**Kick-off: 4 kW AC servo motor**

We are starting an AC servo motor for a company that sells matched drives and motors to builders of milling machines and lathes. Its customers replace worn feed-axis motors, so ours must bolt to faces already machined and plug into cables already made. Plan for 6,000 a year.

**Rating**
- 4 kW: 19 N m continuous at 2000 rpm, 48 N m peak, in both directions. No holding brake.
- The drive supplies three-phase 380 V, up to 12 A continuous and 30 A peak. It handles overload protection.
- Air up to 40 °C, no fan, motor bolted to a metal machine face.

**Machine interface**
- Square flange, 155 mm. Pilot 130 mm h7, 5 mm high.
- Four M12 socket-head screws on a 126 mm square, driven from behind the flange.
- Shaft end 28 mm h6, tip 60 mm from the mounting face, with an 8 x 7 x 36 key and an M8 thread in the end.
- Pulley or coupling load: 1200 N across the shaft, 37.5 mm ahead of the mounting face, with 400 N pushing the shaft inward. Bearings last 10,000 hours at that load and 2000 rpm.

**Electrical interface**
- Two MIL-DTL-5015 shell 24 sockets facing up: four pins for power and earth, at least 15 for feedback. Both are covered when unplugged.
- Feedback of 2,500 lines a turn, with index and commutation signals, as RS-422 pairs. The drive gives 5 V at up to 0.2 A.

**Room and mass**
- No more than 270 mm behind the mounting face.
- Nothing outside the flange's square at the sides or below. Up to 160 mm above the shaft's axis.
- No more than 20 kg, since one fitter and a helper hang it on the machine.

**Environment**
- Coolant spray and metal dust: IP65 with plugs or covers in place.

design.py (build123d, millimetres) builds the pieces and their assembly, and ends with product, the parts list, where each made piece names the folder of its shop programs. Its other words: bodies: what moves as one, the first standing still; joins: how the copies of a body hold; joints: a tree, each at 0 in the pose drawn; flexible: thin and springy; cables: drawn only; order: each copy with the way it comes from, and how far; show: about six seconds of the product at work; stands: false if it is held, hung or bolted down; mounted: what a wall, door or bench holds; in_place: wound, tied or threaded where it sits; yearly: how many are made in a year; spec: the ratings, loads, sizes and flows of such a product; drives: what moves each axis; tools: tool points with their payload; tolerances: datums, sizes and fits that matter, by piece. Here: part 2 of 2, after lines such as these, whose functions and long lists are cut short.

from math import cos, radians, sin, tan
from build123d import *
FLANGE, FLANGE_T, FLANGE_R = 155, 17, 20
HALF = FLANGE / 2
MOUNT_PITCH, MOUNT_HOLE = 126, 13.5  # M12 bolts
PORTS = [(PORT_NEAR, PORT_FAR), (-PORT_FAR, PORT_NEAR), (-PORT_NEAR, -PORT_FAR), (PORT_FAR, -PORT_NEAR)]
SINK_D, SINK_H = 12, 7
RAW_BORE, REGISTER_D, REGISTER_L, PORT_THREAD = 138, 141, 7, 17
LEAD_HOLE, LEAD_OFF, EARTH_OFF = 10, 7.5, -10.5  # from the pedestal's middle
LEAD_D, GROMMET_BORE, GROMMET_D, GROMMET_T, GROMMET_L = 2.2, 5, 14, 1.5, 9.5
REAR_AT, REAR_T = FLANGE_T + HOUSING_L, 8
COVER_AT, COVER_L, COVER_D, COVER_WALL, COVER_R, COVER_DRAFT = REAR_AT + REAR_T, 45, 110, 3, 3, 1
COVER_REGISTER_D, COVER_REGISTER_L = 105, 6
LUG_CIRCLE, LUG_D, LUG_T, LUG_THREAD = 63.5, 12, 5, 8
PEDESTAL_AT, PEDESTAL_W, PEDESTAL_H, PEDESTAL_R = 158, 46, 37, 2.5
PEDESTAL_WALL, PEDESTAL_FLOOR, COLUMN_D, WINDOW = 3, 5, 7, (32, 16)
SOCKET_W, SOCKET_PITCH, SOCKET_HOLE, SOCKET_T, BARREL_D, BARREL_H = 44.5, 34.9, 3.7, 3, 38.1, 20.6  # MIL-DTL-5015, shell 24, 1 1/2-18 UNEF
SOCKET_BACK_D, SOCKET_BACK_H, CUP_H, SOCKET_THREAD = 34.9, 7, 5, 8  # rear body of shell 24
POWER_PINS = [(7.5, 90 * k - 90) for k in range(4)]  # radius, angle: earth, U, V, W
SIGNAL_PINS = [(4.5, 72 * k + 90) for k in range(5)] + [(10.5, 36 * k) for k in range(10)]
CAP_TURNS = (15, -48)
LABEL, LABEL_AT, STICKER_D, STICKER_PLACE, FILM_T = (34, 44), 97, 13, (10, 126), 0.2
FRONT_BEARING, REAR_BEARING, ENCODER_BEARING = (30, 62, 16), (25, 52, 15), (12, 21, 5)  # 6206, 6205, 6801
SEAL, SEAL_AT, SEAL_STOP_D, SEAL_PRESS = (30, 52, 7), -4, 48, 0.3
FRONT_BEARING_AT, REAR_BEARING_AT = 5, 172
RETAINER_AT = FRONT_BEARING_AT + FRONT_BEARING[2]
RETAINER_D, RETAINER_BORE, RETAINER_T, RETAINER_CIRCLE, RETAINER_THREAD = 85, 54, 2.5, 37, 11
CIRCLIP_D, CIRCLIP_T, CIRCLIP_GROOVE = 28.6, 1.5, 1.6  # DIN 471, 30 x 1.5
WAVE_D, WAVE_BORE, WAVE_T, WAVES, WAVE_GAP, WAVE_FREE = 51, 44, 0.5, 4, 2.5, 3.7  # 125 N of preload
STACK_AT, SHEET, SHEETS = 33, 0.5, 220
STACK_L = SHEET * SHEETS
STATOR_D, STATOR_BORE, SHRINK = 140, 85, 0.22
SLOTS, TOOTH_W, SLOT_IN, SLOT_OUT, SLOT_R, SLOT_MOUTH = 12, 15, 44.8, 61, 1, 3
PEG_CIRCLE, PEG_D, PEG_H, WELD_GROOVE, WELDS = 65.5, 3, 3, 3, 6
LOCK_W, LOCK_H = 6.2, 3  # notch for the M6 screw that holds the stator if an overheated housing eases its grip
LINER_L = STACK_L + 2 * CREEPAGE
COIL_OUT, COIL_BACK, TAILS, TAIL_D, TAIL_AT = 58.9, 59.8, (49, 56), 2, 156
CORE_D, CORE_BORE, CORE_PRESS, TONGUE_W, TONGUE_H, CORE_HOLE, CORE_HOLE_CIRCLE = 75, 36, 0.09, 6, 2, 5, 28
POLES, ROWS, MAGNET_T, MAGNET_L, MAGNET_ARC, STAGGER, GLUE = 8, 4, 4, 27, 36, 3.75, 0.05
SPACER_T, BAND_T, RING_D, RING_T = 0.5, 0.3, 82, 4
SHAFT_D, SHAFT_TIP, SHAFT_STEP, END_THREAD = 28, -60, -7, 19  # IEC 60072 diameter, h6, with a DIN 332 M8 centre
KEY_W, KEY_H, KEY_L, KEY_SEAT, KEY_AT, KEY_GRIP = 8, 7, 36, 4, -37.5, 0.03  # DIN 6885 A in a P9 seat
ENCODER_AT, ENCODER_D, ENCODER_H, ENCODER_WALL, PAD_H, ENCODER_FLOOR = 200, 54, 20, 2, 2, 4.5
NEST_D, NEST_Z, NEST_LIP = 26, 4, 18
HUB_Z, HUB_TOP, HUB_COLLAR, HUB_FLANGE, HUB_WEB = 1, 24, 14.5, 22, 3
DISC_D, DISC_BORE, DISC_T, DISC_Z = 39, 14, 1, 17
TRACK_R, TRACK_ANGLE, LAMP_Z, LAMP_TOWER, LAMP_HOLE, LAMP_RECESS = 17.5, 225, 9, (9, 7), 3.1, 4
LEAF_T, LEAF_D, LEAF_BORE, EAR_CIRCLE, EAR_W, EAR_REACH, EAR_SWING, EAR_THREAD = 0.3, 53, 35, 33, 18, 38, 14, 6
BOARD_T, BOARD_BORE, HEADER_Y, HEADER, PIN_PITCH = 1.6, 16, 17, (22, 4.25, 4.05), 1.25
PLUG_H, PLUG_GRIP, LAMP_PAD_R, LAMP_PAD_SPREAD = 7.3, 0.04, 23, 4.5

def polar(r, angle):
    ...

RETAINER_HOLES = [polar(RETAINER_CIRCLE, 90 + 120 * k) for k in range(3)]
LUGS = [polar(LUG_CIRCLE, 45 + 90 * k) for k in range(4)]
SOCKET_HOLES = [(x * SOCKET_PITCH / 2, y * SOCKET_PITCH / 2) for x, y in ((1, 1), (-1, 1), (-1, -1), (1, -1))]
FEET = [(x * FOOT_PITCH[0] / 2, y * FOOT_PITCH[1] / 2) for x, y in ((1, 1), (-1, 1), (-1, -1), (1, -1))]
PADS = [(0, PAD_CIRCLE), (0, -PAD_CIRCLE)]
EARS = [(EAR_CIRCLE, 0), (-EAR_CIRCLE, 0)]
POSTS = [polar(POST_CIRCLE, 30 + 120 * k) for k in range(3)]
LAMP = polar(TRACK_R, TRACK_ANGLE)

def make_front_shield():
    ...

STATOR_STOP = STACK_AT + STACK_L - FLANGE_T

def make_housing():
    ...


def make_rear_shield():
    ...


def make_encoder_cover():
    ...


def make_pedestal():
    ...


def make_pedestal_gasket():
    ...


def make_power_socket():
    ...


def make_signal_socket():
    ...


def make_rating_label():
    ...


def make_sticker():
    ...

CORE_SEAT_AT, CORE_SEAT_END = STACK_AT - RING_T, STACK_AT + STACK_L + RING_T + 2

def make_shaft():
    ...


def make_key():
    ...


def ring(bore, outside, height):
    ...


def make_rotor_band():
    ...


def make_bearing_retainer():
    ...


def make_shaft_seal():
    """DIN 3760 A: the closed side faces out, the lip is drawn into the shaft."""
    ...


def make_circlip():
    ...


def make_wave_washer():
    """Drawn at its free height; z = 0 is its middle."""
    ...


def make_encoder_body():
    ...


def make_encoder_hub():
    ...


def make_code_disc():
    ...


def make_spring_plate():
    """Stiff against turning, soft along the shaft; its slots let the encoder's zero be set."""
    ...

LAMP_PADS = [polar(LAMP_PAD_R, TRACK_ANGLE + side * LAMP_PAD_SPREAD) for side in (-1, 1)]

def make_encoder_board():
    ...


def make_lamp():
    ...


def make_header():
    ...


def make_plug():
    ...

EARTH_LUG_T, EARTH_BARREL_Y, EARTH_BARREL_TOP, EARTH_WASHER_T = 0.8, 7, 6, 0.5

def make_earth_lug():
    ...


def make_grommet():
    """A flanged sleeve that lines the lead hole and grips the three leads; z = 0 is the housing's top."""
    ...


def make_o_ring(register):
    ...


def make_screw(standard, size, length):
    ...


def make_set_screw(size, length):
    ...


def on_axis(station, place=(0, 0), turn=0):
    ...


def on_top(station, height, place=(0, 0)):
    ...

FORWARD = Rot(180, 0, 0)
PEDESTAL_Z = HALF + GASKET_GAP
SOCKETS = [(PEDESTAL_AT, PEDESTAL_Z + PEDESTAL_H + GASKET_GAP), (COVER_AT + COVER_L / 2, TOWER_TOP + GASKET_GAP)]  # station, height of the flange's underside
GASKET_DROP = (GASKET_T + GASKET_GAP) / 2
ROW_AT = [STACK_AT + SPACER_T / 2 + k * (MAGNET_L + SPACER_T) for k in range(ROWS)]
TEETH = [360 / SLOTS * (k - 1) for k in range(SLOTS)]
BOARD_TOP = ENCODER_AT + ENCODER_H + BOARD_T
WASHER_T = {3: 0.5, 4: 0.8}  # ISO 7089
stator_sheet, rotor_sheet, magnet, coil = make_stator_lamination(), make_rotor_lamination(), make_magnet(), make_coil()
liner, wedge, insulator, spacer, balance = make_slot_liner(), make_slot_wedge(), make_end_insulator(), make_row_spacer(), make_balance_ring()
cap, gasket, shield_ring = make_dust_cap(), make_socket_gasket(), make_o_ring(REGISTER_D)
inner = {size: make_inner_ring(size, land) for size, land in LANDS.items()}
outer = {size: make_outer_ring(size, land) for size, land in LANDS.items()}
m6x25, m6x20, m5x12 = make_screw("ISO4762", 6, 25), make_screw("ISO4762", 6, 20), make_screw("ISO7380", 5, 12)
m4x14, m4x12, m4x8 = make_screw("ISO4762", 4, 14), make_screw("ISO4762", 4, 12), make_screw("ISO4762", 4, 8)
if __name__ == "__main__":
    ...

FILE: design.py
    m3x10, m3x6, m2x6 = make_screw("ISO7045", 3, 10), make_screw("ISO7045", 3, 6), make_screw("ISO7045", 2, 6)
    m3_washer, m4_washer = ring(3.2, 7, WASHER_T[3]), ring(4.3, 9, WASHER_T[4])
    nests = [ENCODER_AT + NEST_Z + k * ENCODER_BEARING[2] for k in range(2)]
    assembly = Compound(children=[
        on_axis(FLANGE_T) * make_housing(),  # Housing-1
        on_axis(0) * make_front_shield(),  # Front shield-1
        on_axis(REAR_AT) * make_rear_shield(),  # Rear shield-1
        on_axis(COVER_AT) * make_encoder_cover(),  # Encoder cover-1
        *[on_axis(SINK_H, port) * FORWARD * m6x25 for port in PORTS],  # Front screw
        *[on_axis(COVER_AT, port) * m6x20 for port in PORTS],  # Rear screw
        *[on_axis(COVER_AT + LUG_T, lug) * m4x12 for lug in LUGS],  # Cover screw
        *[on_axis(at) * shield_ring for at in (FLANGE_T + REGISTER_L / 2, REAR_AT - REGISTER_L / 2)],  # Shield O-ring
        on_axis(COVER_AT + COVER_REGISTER_L / 2) * make_o_ring(COVER_REGISTER_D),  # Cover O-ring-1
        *[on_axis(STACK_AT + k * SHEET) * stator_sheet for k in range(SHEETS)],  # Stator lamination
        on_top(LABEL_AT, STATOR_D / 2 - LOCK_H + 10) * make_set_screw(6, 10),  # Stator screw-1
        on_axis(STACK_AT) * FORWARD * insulator,  # End insulator-1
        on_axis(STACK_AT + STACK_L) * insulator,  # End insulator-2
        *[on_axis(STACK_AT + (STACK_L - LINER_L) / 2, turn=tooth + 180 / SLOTS) * liner for tooth in TEETH],  # Slot liner
        *[on_axis(STACK_AT + STACK_L / 2, turn=tooth + 180 / SLOTS) * Pos(SLOT_IN, 0) * Rot(90, 90, 0) * wedge for tooth in TEETH],  # Slot wedge
        *[on_axis(STACK_AT + STACK_L / 2, turn=tooth) * coil for tooth in TEETH],  # Coil
        on_axis(0) * make_shaft(),  # Shaft-1
        on_top(KEY_AT, SHAFT_D / 2 - KEY_SEAT) * make_key(),  # Key-1
        *[on_axis(at) * balance for at in (CORE_SEAT_AT, STACK_AT + STACK_L)],  # Balance ring
        *[on_axis(STACK_AT + k * SHEET) * rotor_sheet for k in range(SHEETS)],  # Rotor lamination
        *[on_axis(at, turn=360 / POLES * pole + STAGGER * row) * magnet for row, at in enumerate(ROW_AT) for pole in range(POLES)],  # Magnet
        *[on_axis(at + MAGNET_L) * spacer for at in ROW_AT[:-1]],  # Row spacer
        on_axis(STACK_AT + 0.5) * make_rotor_band(),  # Rotor band-1
        on_axis(FRONT_BEARING_AT) * inner[FRONT_BEARING],  # Front bearing inner-1
        on_axis(FRONT_BEARING_AT) * outer[FRONT_BEARING],  # Front bearing outer-1
        on_axis(RETAINER_AT) * make_bearing_retainer(),  # Bearing retainer-1
        *[on_axis(RETAINER_AT + RETAINER_T, hole) * m5x12 for hole in RETAINER_HOLES],  # Retainer screw
        on_axis(FRONT_BEARING_AT - CIRCLIP_T) * make_circlip(),  # Circlip-1
        on_axis(SEAL_AT) * make_shaft_seal(),  # Shaft seal-1
        on_axis(REAR_BEARING_AT) * inner[REAR_BEARING],  # Rear bearing inner-1
        on_axis(REAR_BEARING_AT) * outer[REAR_BEARING],  # Rear bearing outer-1
        on_axis(REAR_BEARING_AT + REAR_BEARING[2] + WAVE_GAP / 2) * make_wave_washer(),  # Wave washer-1
        on_axis(ENCODER_AT) * make_encoder_body(),  # Encoder body-1
        on_axis(ENCODER_AT) * make_encoder_hub(),  # Encoder hub-1
        *[on_axis(at) * inner[ENCODER_BEARING] for at in nests],  # Encoder bearing inner
        *[on_axis(at) * outer[ENCODER_BEARING] for at in nests],  # Encoder bearing outer
        on_axis(ENCODER_AT + DISC_Z) * make_code_disc(),  # Code disc-1
        on_axis(ENCODER_AT + LAMP_Z, LAMP, TRACK_ANGLE) * make_lamp(),  # Encoder lamp-1
        on_axis(ENCODER_AT + ENCODER_H) * make_encoder_board(),  # Encoder board-1
        *[on_axis(BOARD_TOP, post) * m2x6 for post in POSTS],  # Board screw
        on_axis(BOARD_TOP, (0, HEADER_Y)) * make_header(),  # Board header-1
        on_axis(BOARD_TOP + 1, (0, HEADER_Y)) * make_plug(),  # Harness plug-1
        on_axis(ENCODER_AT - LEAF_T) * make_spring_plate(),  # Spring plate-1
        *[on_axis(ENCODER_AT - LEAF_T, pad) * FORWARD * m3x6 for pad in PADS],  # Plate screw
        *[on_axis(ENCODER_AT, ear) * m3_washer for ear in EARS],  # Ear washer
        *[on_axis(ENCODER_AT + WASHER_T[3], ear) * m3x6 for ear in EARS],  # Ear screw
        on_axis(ENCODER_AT + HUB_TOP) * m4_washer,  # Hub washer-1
        on_axis(ENCODER_AT + HUB_TOP + WASHER_T[4]) * m4x14,  # Hub screw-1
        on_top(PEDESTAL_AT, PEDESTAL_Z - GASKET_DROP) * make_pedestal_gasket(),  # Pedestal gasket-1
        on_top(PEDESTAL_AT, PEDESTAL_Z) * make_pedestal(),  # Pedestal-1
        *[on_top(PEDESTAL_AT, PEDESTAL_Z + PEDESTAL_FLOOR, foot) * m4x14 for foot in FEET],  # Pedestal screw
        on_top(PEDESTAL_AT + EARTH_OFF, HALF) * make_earth_lug(),  # Earth lug-1
        on_top(PEDESTAL_AT + EARTH_OFF, HALF + EARTH_LUG_T) * ring(4.3, 9, EARTH_WASHER_T),  # Earth washer-1
        on_top(PEDESTAL_AT + EARTH_OFF, HALF + EARTH_LUG_T + EARTH_WASHER_T) * m4x8,  # Earth screw-1
        on_top(PEDESTAL_AT + LEAD_OFF, HALF) * make_grommet(),  # Lead grommet-1
        *[on_top(at, height - GASKET_DROP) * gasket for at, height in SOCKETS],  # Socket gasket
        on_top(*SOCKETS[0]) * make_power_socket(),  # Power socket-1
        on_top(*SOCKETS[1]) * make_signal_socket(),  # Signal socket-1
        *[on_top(at, height + SOCKET_T, hole) * m3x10 for at, height in SOCKETS for hole in SOCKET_HOLES],  # Socket screw
        *[on_top(at, height + SOCKET_T) * Rot(0, 0, turn) * cap for (at, height), turn in zip(SOCKETS, CAP_TURNS)],  # Dust cap
        on_top(LABEL_AT, HALF) * make_rating_label(),  # Rating label-1
        on_top(STICKER_PLACE[1], HALF, (STICKER_PLACE[0], 0)) * make_sticker(),  # Sticker-1
    ])


def copies(name, count, first=1):
    return [f"{name}-{k}" for k in range(first, first + count)]


def put(names, way, travel):
    return {"put": [names] if isinstance(names, str) else names, "from": way, "travel": travel}


def via(point, way):
    """A cable's place and direction, given as for the pieces on the axis: across, up, station."""
    return ["frame", [-point[0], point[2], HALF + point[1]], [-way[0], way[2], way[1]]]


def cup(socket, pin):
    (at, height), (x, y) = SOCKETS[socket], polar(*pin)
    return -x, height - SOCKET_BACK_H - CUP_H, at + y


def round_axis(radius, angle, station):
    return via((*polar(radius, angle), station), (*polar(1, angle + 90), 0))


def link(start, end, lanes, level):
    """A sleeved wire from one coil's tail, (radius, angle), round the coil ends to another's; lanes are (radius, degrees past the start)."""
    between = [round_axis(radius, start[1] + past, TAIL_AT + level) for radius, past in lanes]
    return {"d": TAIL_D, "finish": "white plastic", "through": [via((*polar(*start), TAIL_AT), REARWARD), *between, via((*polar(*end), TAIL_AT), (0, 0, -1))]}


def phase_lead(k, pin, colour):
    """Bowed rearward, so that the socket can be lifted 20 mm for soldering."""
    radius, (x, y) = TAILS[1] - 3 * (2 - k), polar(LEAD_D * 0.6, 210 - 120 * k)
    bow = [round_axis(radius, angle, BOW_AT) for angle in (TEETH[k] + 20, 65)]
    grommet = [via((x, up, PEDESTAL_AT + LEAD_OFF + y), UPWARD) for up in (HALF - GROMMET_L, HALF + GROMMET_T)]
    return {"d": LEAD_D, "finish": colour, "through": [via((*polar(TAILS[1], TEETH[k]), TAIL_AT), REARWARD), *bow, *grommet, via(cup(0, pin), UPWARD)]}


def earth_lead():
    """One spare turn round the phase leads makes it the last to pull tight."""
    turn = [via((-x, HALF + height, PEDESTAL_AT + y), (-cos(radians(90 * k)), 0, sin(radians(90 * k)))) for k, (x, y, height) in enumerate(EARTH_TURN)]
    lug = via((0, HALF + EARTH_BARREL_TOP, PEDESTAL_AT + EARTH_OFF + EARTH_BARREL_Y), UPWARD)
    return {"d": LEAD_D, "finish": "green plastic", "through": [lug, *turn, via(cup(0, POWER_PINS[0]), UPWARD)]}


def signal_wire(k, pin, colour):
    """Folded once above the encoder, so that the cover comes off far enough to reach the plug."""
    x, plug_top, r = (k - 7) * PIN_PITCH, BOARD_TOP + PLUG_H, FOLD_R
    fold = [via((x, HEADER_Y + r, plug_top + r), UPWARD), via((x, FOLD_Y - 2 * r, plug_top + r), UPWARD), via((x, FOLD_Y - r, plug_top), (0, 0, -1)),
            via((x, FOLD_Y - r, FOLD_AT + r), (0, 0, -1)), via((x, FOLD_Y, FOLD_AT), UPWARD)]
    return {"d": 0.9, "finish": colour, "through": [via((x, HEADER_Y, plug_top), REARWARD), *fold, via(cup(1, pin), UPWARD)]}


def lamp_wire(side, pad, colour):
    out, along = (*polar(1, TRACK_ANGLE), 0), polar(side * 1.25, TRACK_ANGLE + 90)
    at = lambda r, z: (polar(r, TRACK_ANGLE)[0] + along[0], polar(r, TRACK_ANGLE)[1] + along[1], ENCODER_AT + z)
    rim = ENCODER_D / 2 + 2.5
    return {"d": 0.7, "finish": colour, "through": [via(at(TRACK_R, LAMP_Z - 4), (0, 0, -1)), via(at(TRACK_R + 3, PAD_H / 2), out), via(at(rim - 3, PAD_H / 2), out),
                                                    via(at(rim, PAD_H / 2 + 3), REARWARD), via(at(rim, ENCODER_H + 3), REARWARD), via(at(rim - 3, ENCODER_H + 6), [-v for v in out]), via((*pad, BOARD_TOP), (0, 0, -1))]}


REARWARD, UPWARD = (0, 0, 1), (0, 1, 0)
SERIES_LANES = [(TAILS[0], 15), (sum(TAILS) / 2, 30), (sum(TAILS) / 2, 60), (TAILS[1], 75)]
BOW_AT, FOLD_AT, FOLD_Y, FOLD_R = 179, 204, 36, 4
EARTH_TURN = [(7, -3.5, 13), (14, 3.5, 14), (0, 15, 16), (-14, -0.5, 18.5), (-7, -7.5, 19.5)]  # from the pedestal's foot
FROM_FRONT, FROM_REAR, FROM_ABOVE = [0, -1, 0], [0, 1, 0], [0, 0, 1]
STATOR_SHEETS, ROTOR_SHEETS, MAGNETS = copies("Stator lamination", SHEETS), copies("Rotor lamination", SHEETS), copies("Magnet", POLES * ROWS)
COILS, LINERS, WEDGES = copies("Coil", SLOTS), copies("Slot liner", SLOTS), copies("Slot wedge", SLOTS)
WIRE_COLOURS = ["grey", "red", "black", "blue", "green", "yellow", "white", "brown", "orange"]

product = {
    "name": "AC servo motor, 155 mm flange, 4 kW",
    "yearly": 6000,
    "pieces": {
        "Housing": {"folder": "housing", "material": "aluminium 6063-T6", "finish": "#333333 paint"},
        "Front shield": {"folder": "front_shield", "material": "aluminium A356", "finish": "aluminium", "inside": "#333333 paint"},  # aged to T6, and painted wherever it is not machined
        "Rear shield": {"folder": "rear_shield", "material": "aluminium A380", "finish": "#333333 paint"},
        "Encoder cover": {"folder": "encoder_cover", "material": "aluminium A380", "finish": "#333333 paint"},
        "Pedestal": {"folder": "pedestal", "material": "aluminium A380", "finish": "#333333 paint"},
        "Shaft": {"folder": "shaft", "material": "steel C45", "finish": "steel"},
        "Stator lamination": {"folder": "stator_lamination", "material": "electrical steel M400-50A", "finish": "steel"},  # strip with a weldable C5 insulating coat on both faces
        "Rotor lamination": {"folder": "rotor_lamination", "material": "electrical steel M400-50A", "finish": "steel"},  # the same strip
        "End insulator": {"folder": "end_insulator", "material": "PPS-GF40", "finish": "beige plastic"},
        "Slot liner": {"folder": "slot_liner", "material": "PET", "finish": "white plastic"},
        "Slot wedge": {"folder": "slot_wedge", "material": "PET", "finish": "white plastic"},
        "Balance ring": {"folder": "balance_ring", "material": "brass C260", "finish": "brass"},
        "Row spacer": {"folder": "row_spacer", "material": "PET", "finish": "white plastic"},
        "Bearing retainer": {"folder": "bearing_retainer", "material": "steel C45", "finish": "zinc steel"},
        "Encoder body": {"folder": "encoder_body", "material": "aluminium A380", "finish": "aluminium"},
        "Encoder hub": {"folder": "encoder_hub", "material": "stainless steel 303", "finish": "stainless steel"},
        "Spring plate": {"folder": "spring_plate", "material": "stainless spring steel 301", "finish": "stainless steel", "flexible": True},
        "Encoder board": {"folder": "encoder_board", "material": "FR4", "finish": "green plastic"},
        "Pedestal gasket": {"folder": "pedestal_gasket", "material": "rubber NBR", "finish": "black rubber"},
        "Socket gasket": {"folder": "socket_gasket", "material": "rubber NBR", "finish": "black rubber"},
        "Dust cap": {"folder": "dust_cap", "material": "TPE", "finish": "#3a3a3a plastic"},
        "Rating label": {"folder": "rating_label", "material": "PET", "finish": "white plastic"},
        "Sticker": {"folder": "sticker", "material": "PET", "finish": "yellow plastic"},
        "Coil": {"bought": "enamelled copper winding wire, class F, 2 x 0.85 mm, 32 turns, 380 V 9.3 A", "material": "copper", "finish": "copper", "grams": 93},  # bought as wire and wound on the tooth
        "Magnet": {"bought": "NdFeB arc magnet N38SH, 27 x 25 x 4, nickel plated", "material": "NdFeB", "finish": "nickel", "grams": 20},
        "Rotor band": {"bought": "epoxy glass banding tape, 0.3 mm", "material": "glass fibre", "finish": "#c9b97a plastic", "grams": 16},
        "Front bearing inner": {"bought": "ball bearing 6206-2RS, 30 x 62 x 16", "material": "bearing steel 100Cr6", "finish": "steel", "grams": 65},
        "Front bearing outer": {"bought": "ball bearing 6206-2RS, 30 x 62 x 16", "material": "bearing steel 100Cr6", "finish": "steel", "grams": 135},
        "Rear bearing inner": {"bought": "BEARING 6205"},
        "Rear bearing outer": {"bought": "BEARING 6205"},
        "Encoder bearing inner": {"bought": "BEARING 6801"},
        "Encoder bearing outer": {"bought": "BEARING 6801"},
        "Shaft seal": {"bought": "shaft seal DIN 3760 A 30 x 52 x 7, NBR", "material": "rubber NBR", "finish": "#2b2522 rubber", "grams": 16},
        "Circlip": {"bought": "circlip DIN 471 30 x 1.5", "material": "spring steel", "finish": "blackened steel", "grams": 3.3, "flexible": True},
        "Wave washer": {"bought": "wave spring washer for a 52 mm bearing, 51 x 44 x 0.5, four waves, 3.7 high", "material": "spring steel", "finish": "blackened steel", "grams": 2, "flexible": True},
        "Key": {"bought": "parallel key DIN 6885 A 8 x 7 x 36", "material": "steel C45", "finish": "steel", "grams": 15},
        "Shield O-ring": {"bought": "ORING 138x2"},
        "Cover O-ring": {"bought": "ORING 102x2"},
        "Code disc": {"bought": "glass code disc, 2500 lines, index and 8-pole UVW tracks, 39 x 14 x 1", "material": "glass", "finish": "clear", "grams": 2.8},
        "Encoder lamp": {"bought": "point-source infrared LED 3 mm, 50 um emitter with collimating lens, 850 nm, 1.5 V 20 mA", "material": "epoxy", "finish": "clear", "grams": 0.1},
        "Board header": {"bought": "JST GH header BM15B-GHS-TBT, 15 pins, 1 A", "material": "PA6", "finish": "beige plastic", "grams": 0.5},
        "Harness plug": {"bought": "JST GH plug GHR-15V-S, 15 pins, 1 A", "material": "PA6", "finish": "white plastic", "grams": 0.4},
        "Power socket": {"bought": "sealed flange socket MS3102E24-22P, 4 pins, 500 V 46 A", "material": "aluminium", "finish": "#3a3a3a paint", "grams": 62},
        "Signal socket": {"bought": "sealed flange socket MS3102E24-5P, 16 pins, 13 A", "material": "aluminium", "finish": "#3a3a3a paint", "grams": 55},
        "Earth lug": {"bought": "ring terminal M4, 1.5 mm2, right-angled", "material": "copper", "finish": "tin", "grams": 1},
        "Lead grommet": {"bought": "silicone sleeve grommet for a 10 mm hole, bore 5", "material": "silicone", "finish": "black rubber", "grams": 1},
        "Front screw": {"bought": "ISO4762 M6x25", "finish": "blackened steel"},
        "Rear screw": {"bought": "ISO4762 M6x20", "finish": "blackened steel"},
        "Stator screw": {"bought": "ISO4026 M6x10"},
        "Retainer screw": {"bought": "ISO7380 M5x12"},
        "Cover screw": {"bought": "ISO4762 M4x12", "finish": "blackened steel"},
        "Pedestal screw": {"bought": "ISO4762 M4x14", "finish": "blackened steel"},
        "Earth screw": {"bought": "ISO4762 M4x8"},
        "Earth washer": {"bought": "DIN137 M4"},
        "Hub screw": {"bought": "ISO4762 M4x14"},
        "Hub washer": {"bought": "ISO7089 M4"},
        "Socket screw": {"bought": "ISO7045 M3x10", "finish": "stainless steel"},
        "Plate screw": {"bought": "ISO7045 M3x6"},
        "Ear screw": {"bought": "ISO7045 M3x6"},
        "Ear washer": {"bought": "ISO7089 M3"},
        "Board screw": {"bought": "ISO7045 M2x6"},
    },
    "bodies": {
        "frame": ["Housing-1"],
        "rotor": ["Shaft-1", "Key-1", *copies("Balance ring", 2), *ROTOR_SHEETS, *MAGNETS, *copies("Row spacer", ROWS - 1), "Rotor band-1", "Front bearing inner-1", "Rear bearing inner-1",
                  "Circlip-1", "Encoder hub-1", *copies("Encoder bearing inner", 2), "Code disc-1", "Hub washer-1", "Hub screw-1"],
    },
    "joins": [
        *[[a, b, "weld"] for a, b in zip(STATOR_SHEETS, STATOR_SHEETS[1:])],  # laser seams along the six outer grooves
        *[[sheet, "Housing-1", "press"] for sheet in STATOR_SHEETS],  # the housing is shrunk on at 180 C
        *[[coil, "End insulator-2", "tie"] for coil in COILS],  # wound round the tooth and both insulators
        *[[liner, coil, "glue"] for liner, coil in zip(LINERS, COILS)],  # impregnating varnish
        *[[wedge, liner, "glue"] for wedge, liner in zip(WEDGES, LINERS)],
        *[[piece, "Shaft-1", "press"] for piece in (*ROTOR_SHEETS, *copies("Balance ring", 2), "Key-1", "Front bearing inner-1", "Rear bearing inner-1")],  # sheets and rings go on hot
        *[[magnet, ROTOR_SHEETS[int((ROW_AT[k // POLES] + MAGNET_L / 2 - STACK_AT) / SHEET)], "glue"] for k, magnet in enumerate(MAGNETS)],  # to every sheet under it
        *[["Rotor band-1", magnet, "glue"] for magnet in MAGNETS],
        ["Circlip-1", "Shaft-1", "snap"],
        ["Shaft seal-1", "Front shield-1", "press"],
        ["Lead grommet-1", "Housing-1", "press"],
        *[[f"Encoder bearing outer-{k}", "Encoder body-1", "glue"] for k in (1, 2)],
        *[[f"Encoder bearing inner-{k}", "Encoder hub-1", "press"] for k in (1, 2)],
        ["Code disc-1", "Encoder hub-1", "glue"],
        ["Encoder lamp-1", "Encoder body-1", "glue"],
        ["Board header-1", "Encoder board-1", "solder"],
        ["Harness plug-1", "Board header-1", "press"],  # held by the plug's own latch
        ["Dust cap-1", "Power socket-1", "press"],
        ["Dust cap-2", "Signal socket-1", "press"],
        ["Rating label-1", "Housing-1", "glue"],
        ["Sticker-1", "Housing-1", "glue"],
    ],
    "joints": [{"name": "shaft", "type": "hinge", "on": "frame", "moves": "rotor", "at": [0, 0, HALF], "axis": [0, 1, 0]}],
    # 128 turns a phase and 2.5 mWb a pole: 135 V between lines at 1000 rpm, 2.2 N m an ampere cold and 2.05 hot.
    "drives": [{"joint": "shaft", "by": ["Stator lamination-1", "Rotor lamination-1"], "rated": 19, "peak": 48, "speed": 12000, "brake": False}],
    "tools": [{"on": "Shaft-1", "at": [0, KEY_AT, HALF], "payload_kg": 10}],  # a pulley or coupling on the shaft end
    # Power: 3 x 380 V from the drive, 9.3 A rated and 24 A peak when hot. Socket pins 2, 3, 4 reach U, V, W by 1.5 mm2 PTFE leads; four coils in series a phase, in star.
    # Earth: pin 1 to the ring lug on the housing. Overload protection and the emergency stop are in the drive's cabinet; there is no brake and no fan.
    # Encoder: 5 V, 0.15 A from the drive. Socket pins 1 to 15 (shield, 5 V, return, A B Z and U V W as RS-422 pairs) reach the board's header; the board feeds the lamp.
    "cables": [
        *[phase_lead(k, pin, colour) for k, (pin, colour) in enumerate(zip(POWER_PINS[1:], ("red plastic", "white plastic", "blue plastic")))],
        earth_lead(),
        *[link((TAILS[0], TEETH[k]), (TAILS[1], TEETH[k + 3]), SERIES_LANES, 8.5 + 2.5 * (k % 3)) for k in range(SLOTS - 3)],
        *[link((TAILS[0], TEETH[k]), (TAILS[0], TEETH[k + 1]), [(TAILS[0], 15)], 8.5) for k in (SLOTS - 3, SLOTS - 2)],
        *[signal_wire(k, pin, WIRE_COLOURS[k % 9] + " plastic") for k, pin in enumerate(sorted(SIGNAL_PINS, key=lambda pin: -polar(*pin)[0]))],
        *[lamp_wire(side, pad, colour) for side, pad, colour in zip((-1, 1), LAMP_PADS, ("black plastic", "red plastic"))],
    ],
    # Leads and links are joined, laced and varnished with the stator, the rotor is balanced before its rear bearing goes on,
    # and every screw but the earth's gets threadlocker, which also seals the stator screw
    "order": [
        {"group": "stator", "steps": [
            {"put": STATOR_SHEETS[:1]}, *[put(sheet, FROM_REAR, 5) for sheet in STATOR_SHEETS[1:]],
            put("End insulator-1", FROM_FRONT, 10), put("End insulator-2", FROM_REAR, 10), put(LINERS, FROM_REAR, 130),
            {"put": COILS, "in_place": "wound"}, put(WEDGES, FROM_REAR, 130)]},
        {"group": "rotor", "steps": [
            {"put": ["Shaft-1"]}, put("Balance ring-1", FROM_REAR, 195), *[put(sheet, FROM_REAR, 190) for sheet in ROTOR_SHEETS],
            *[step for row in range(ROWS) for step in (put(copies("Magnet", POLES, row * POLES + 1), FROM_REAR, 190), put(f"Row spacer-{row + 1}", FROM_REAR, 170))][:-1],
            put("Balance ring-2", FROM_REAR, 80), {"put": ["Rotor band-1"], "in_place": "wound"}, put(["Rear bearing inner-1", "Rear bearing outer-1"], FROM_REAR, 50)]},
        {"group": "drive end", "steps": [
            {"put": ["Front shield-1"]}, put(["Front bearing inner-1", "Front bearing outer-1"], FROM_REAR, 25), put("Bearing retainer-1", FROM_REAR, 10),
            put(copies("Retainer screw", 3), FROM_REAR, 20), put("Shield O-ring-1", FROM_REAR, 15), put("@rotor", FROM_REAR, 95),
            put("Circlip-1", FROM_FRONT, 70), put("Shaft seal-1", FROM_FRONT, 70)]},
        {"group": "rear end", "steps": [
            {"put": ["Rear shield-1"]}, put("Shield O-ring-2", FROM_FRONT, 20), put("Cover O-ring-1", FROM_REAR, 10), put("Wave washer-1", FROM_FRONT, 25)]},
        {"group": "disc", "steps": [
            {"put": ["Encoder hub-1"]}, *[put([f"Encoder bearing inner-{k}", f"Encoder bearing outer-{k}"], FROM_FRONT, 20) for k in (2, 1)], put("Code disc-1", FROM_REAR, 15)]},
        {"group": "board", "steps": [{"put": ["Encoder board-1"]}, put("Board header-1", FROM_REAR, 10)]},
        {"group": "encoder", "steps": [
            {"put": ["Encoder body-1"]}, put("Encoder lamp-1", FROM_FRONT, 20),
            put("@disc", FROM_REAR, 25), put("@board", FROM_REAR, 10), put(copies("Board screw", 3), FROM_REAR, 15),
            put("Spring plate-1", FROM_FRONT, 10), put(copies("Plate screw", 2), FROM_FRONT, 15)]},
        {"put": ["Housing-1"]}, put("@stator", FROM_FRONT, 150), put("Stator screw-1", FROM_ABOVE, 15), put("Lead grommet-1", FROM_ABOVE, 15),
        put("@drive end", FROM_FRONT, 225), put(copies("Front screw", 4), FROM_FRONT, 40),
        put("@rear end", FROM_REAR, 55), put(copies("Rear screw", 4), FROM_REAR, 30),
        put("Earth lug-1", FROM_ABOVE, 10), put("Earth washer-1", FROM_ABOVE, 10), put("Earth screw-1", FROM_ABOVE, 20),
        put("Pedestal gasket-1", FROM_ABOVE, 20), put("Pedestal-1", FROM_ABOVE, 20), put(copies("Pedestal screw", 4), FROM_ABOVE, 50),
        put("Socket gasket-1", FROM_ABOVE, 10), put("Power socket-1", FROM_ABOVE, 20), put(copies("Socket screw", 4), FROM_ABOVE, 35),
        put("@encoder", FROM_REAR, 30), put("Hub washer-1", FROM_REAR, 10), put("Hub screw-1", FROM_REAR, 25),
        put(copies("Ear washer", 2), FROM_REAR, 35), put(copies("Ear screw", 2), FROM_REAR, 40), put("Harness plug-1", FROM_REAR, 10),
        put("Encoder cover-1", FROM_REAR, 50), put(copies("Cover screw", 4), FROM_REAR, 55),
        put("Socket gasket-2", FROM_ABOVE, 10), put("Signal socket-1", FROM_ABOVE, 20), put(copies("Socket screw", 4, 5), FROM_ABOVE, 35),
        put("Key-1", FROM_ABOVE, 15), put(["Rating label-1", "Sticker-1"], FROM_ABOVE, 10), put(copies("Dust cap", 2), FROM_ABOVE, 30),
    ],
    "show": [{"move": {"shaft": 90}, "seconds": 0.8}, {"move": {"shaft": -180}, "seconds": 1.2}, {"move": {"shaft": 1440}, "seconds": 2.8, "steady": True}, {"move": {"shaft": 1080}, "seconds": 1.2}],
    "tolerances": {  # the shrink and press fits, which must still grip at rated temperature
        "Housing": {"features": [{"at": [STATOR_D / 2, 0, STATOR_STOP / 2], "size": "H7"}]},
        "Stator lamination": {"features": [{"at": [*polar((STATOR_D + SHRINK) / 2, 180 / WELDS), SHEET / 2], "size": [-0.056, 0.056]}]},
        "Rotor lamination": {"features": [{"at": [CORE_BORE / 2, 0, SHEET / 2], "size": [0, 0.07]}]},
        "Balance ring": {"features": [{"at": [CORE_BORE / 2, 0, RING_T / 2], "size": "H7"}]},
    },
    "stands": False,
    "mounted": ["Front shield-1"],
    "spec": {
        "grams": 17800,
        "size": [FLANGE, 303, 223], "volts": 380, "watts": 4000, "ip": 65,
        "mates": [["Shaft-1", "M8"], ["Front shield-1", f"holes {MOUNT_PITCH}"]],
        "loads": [{"joint": "shaft", "newton_metres": 48}, {"on": "Shaft-1", "newtons": 1200, "way": [0, 0, -1], "at": [0, KEY_AT, HALF]},
                  {"on": "Shaft-1", "newtons": 400, "way": [0, 1, 0], "at": [0, SHAFT_TIP, HALF]}],
    },
}
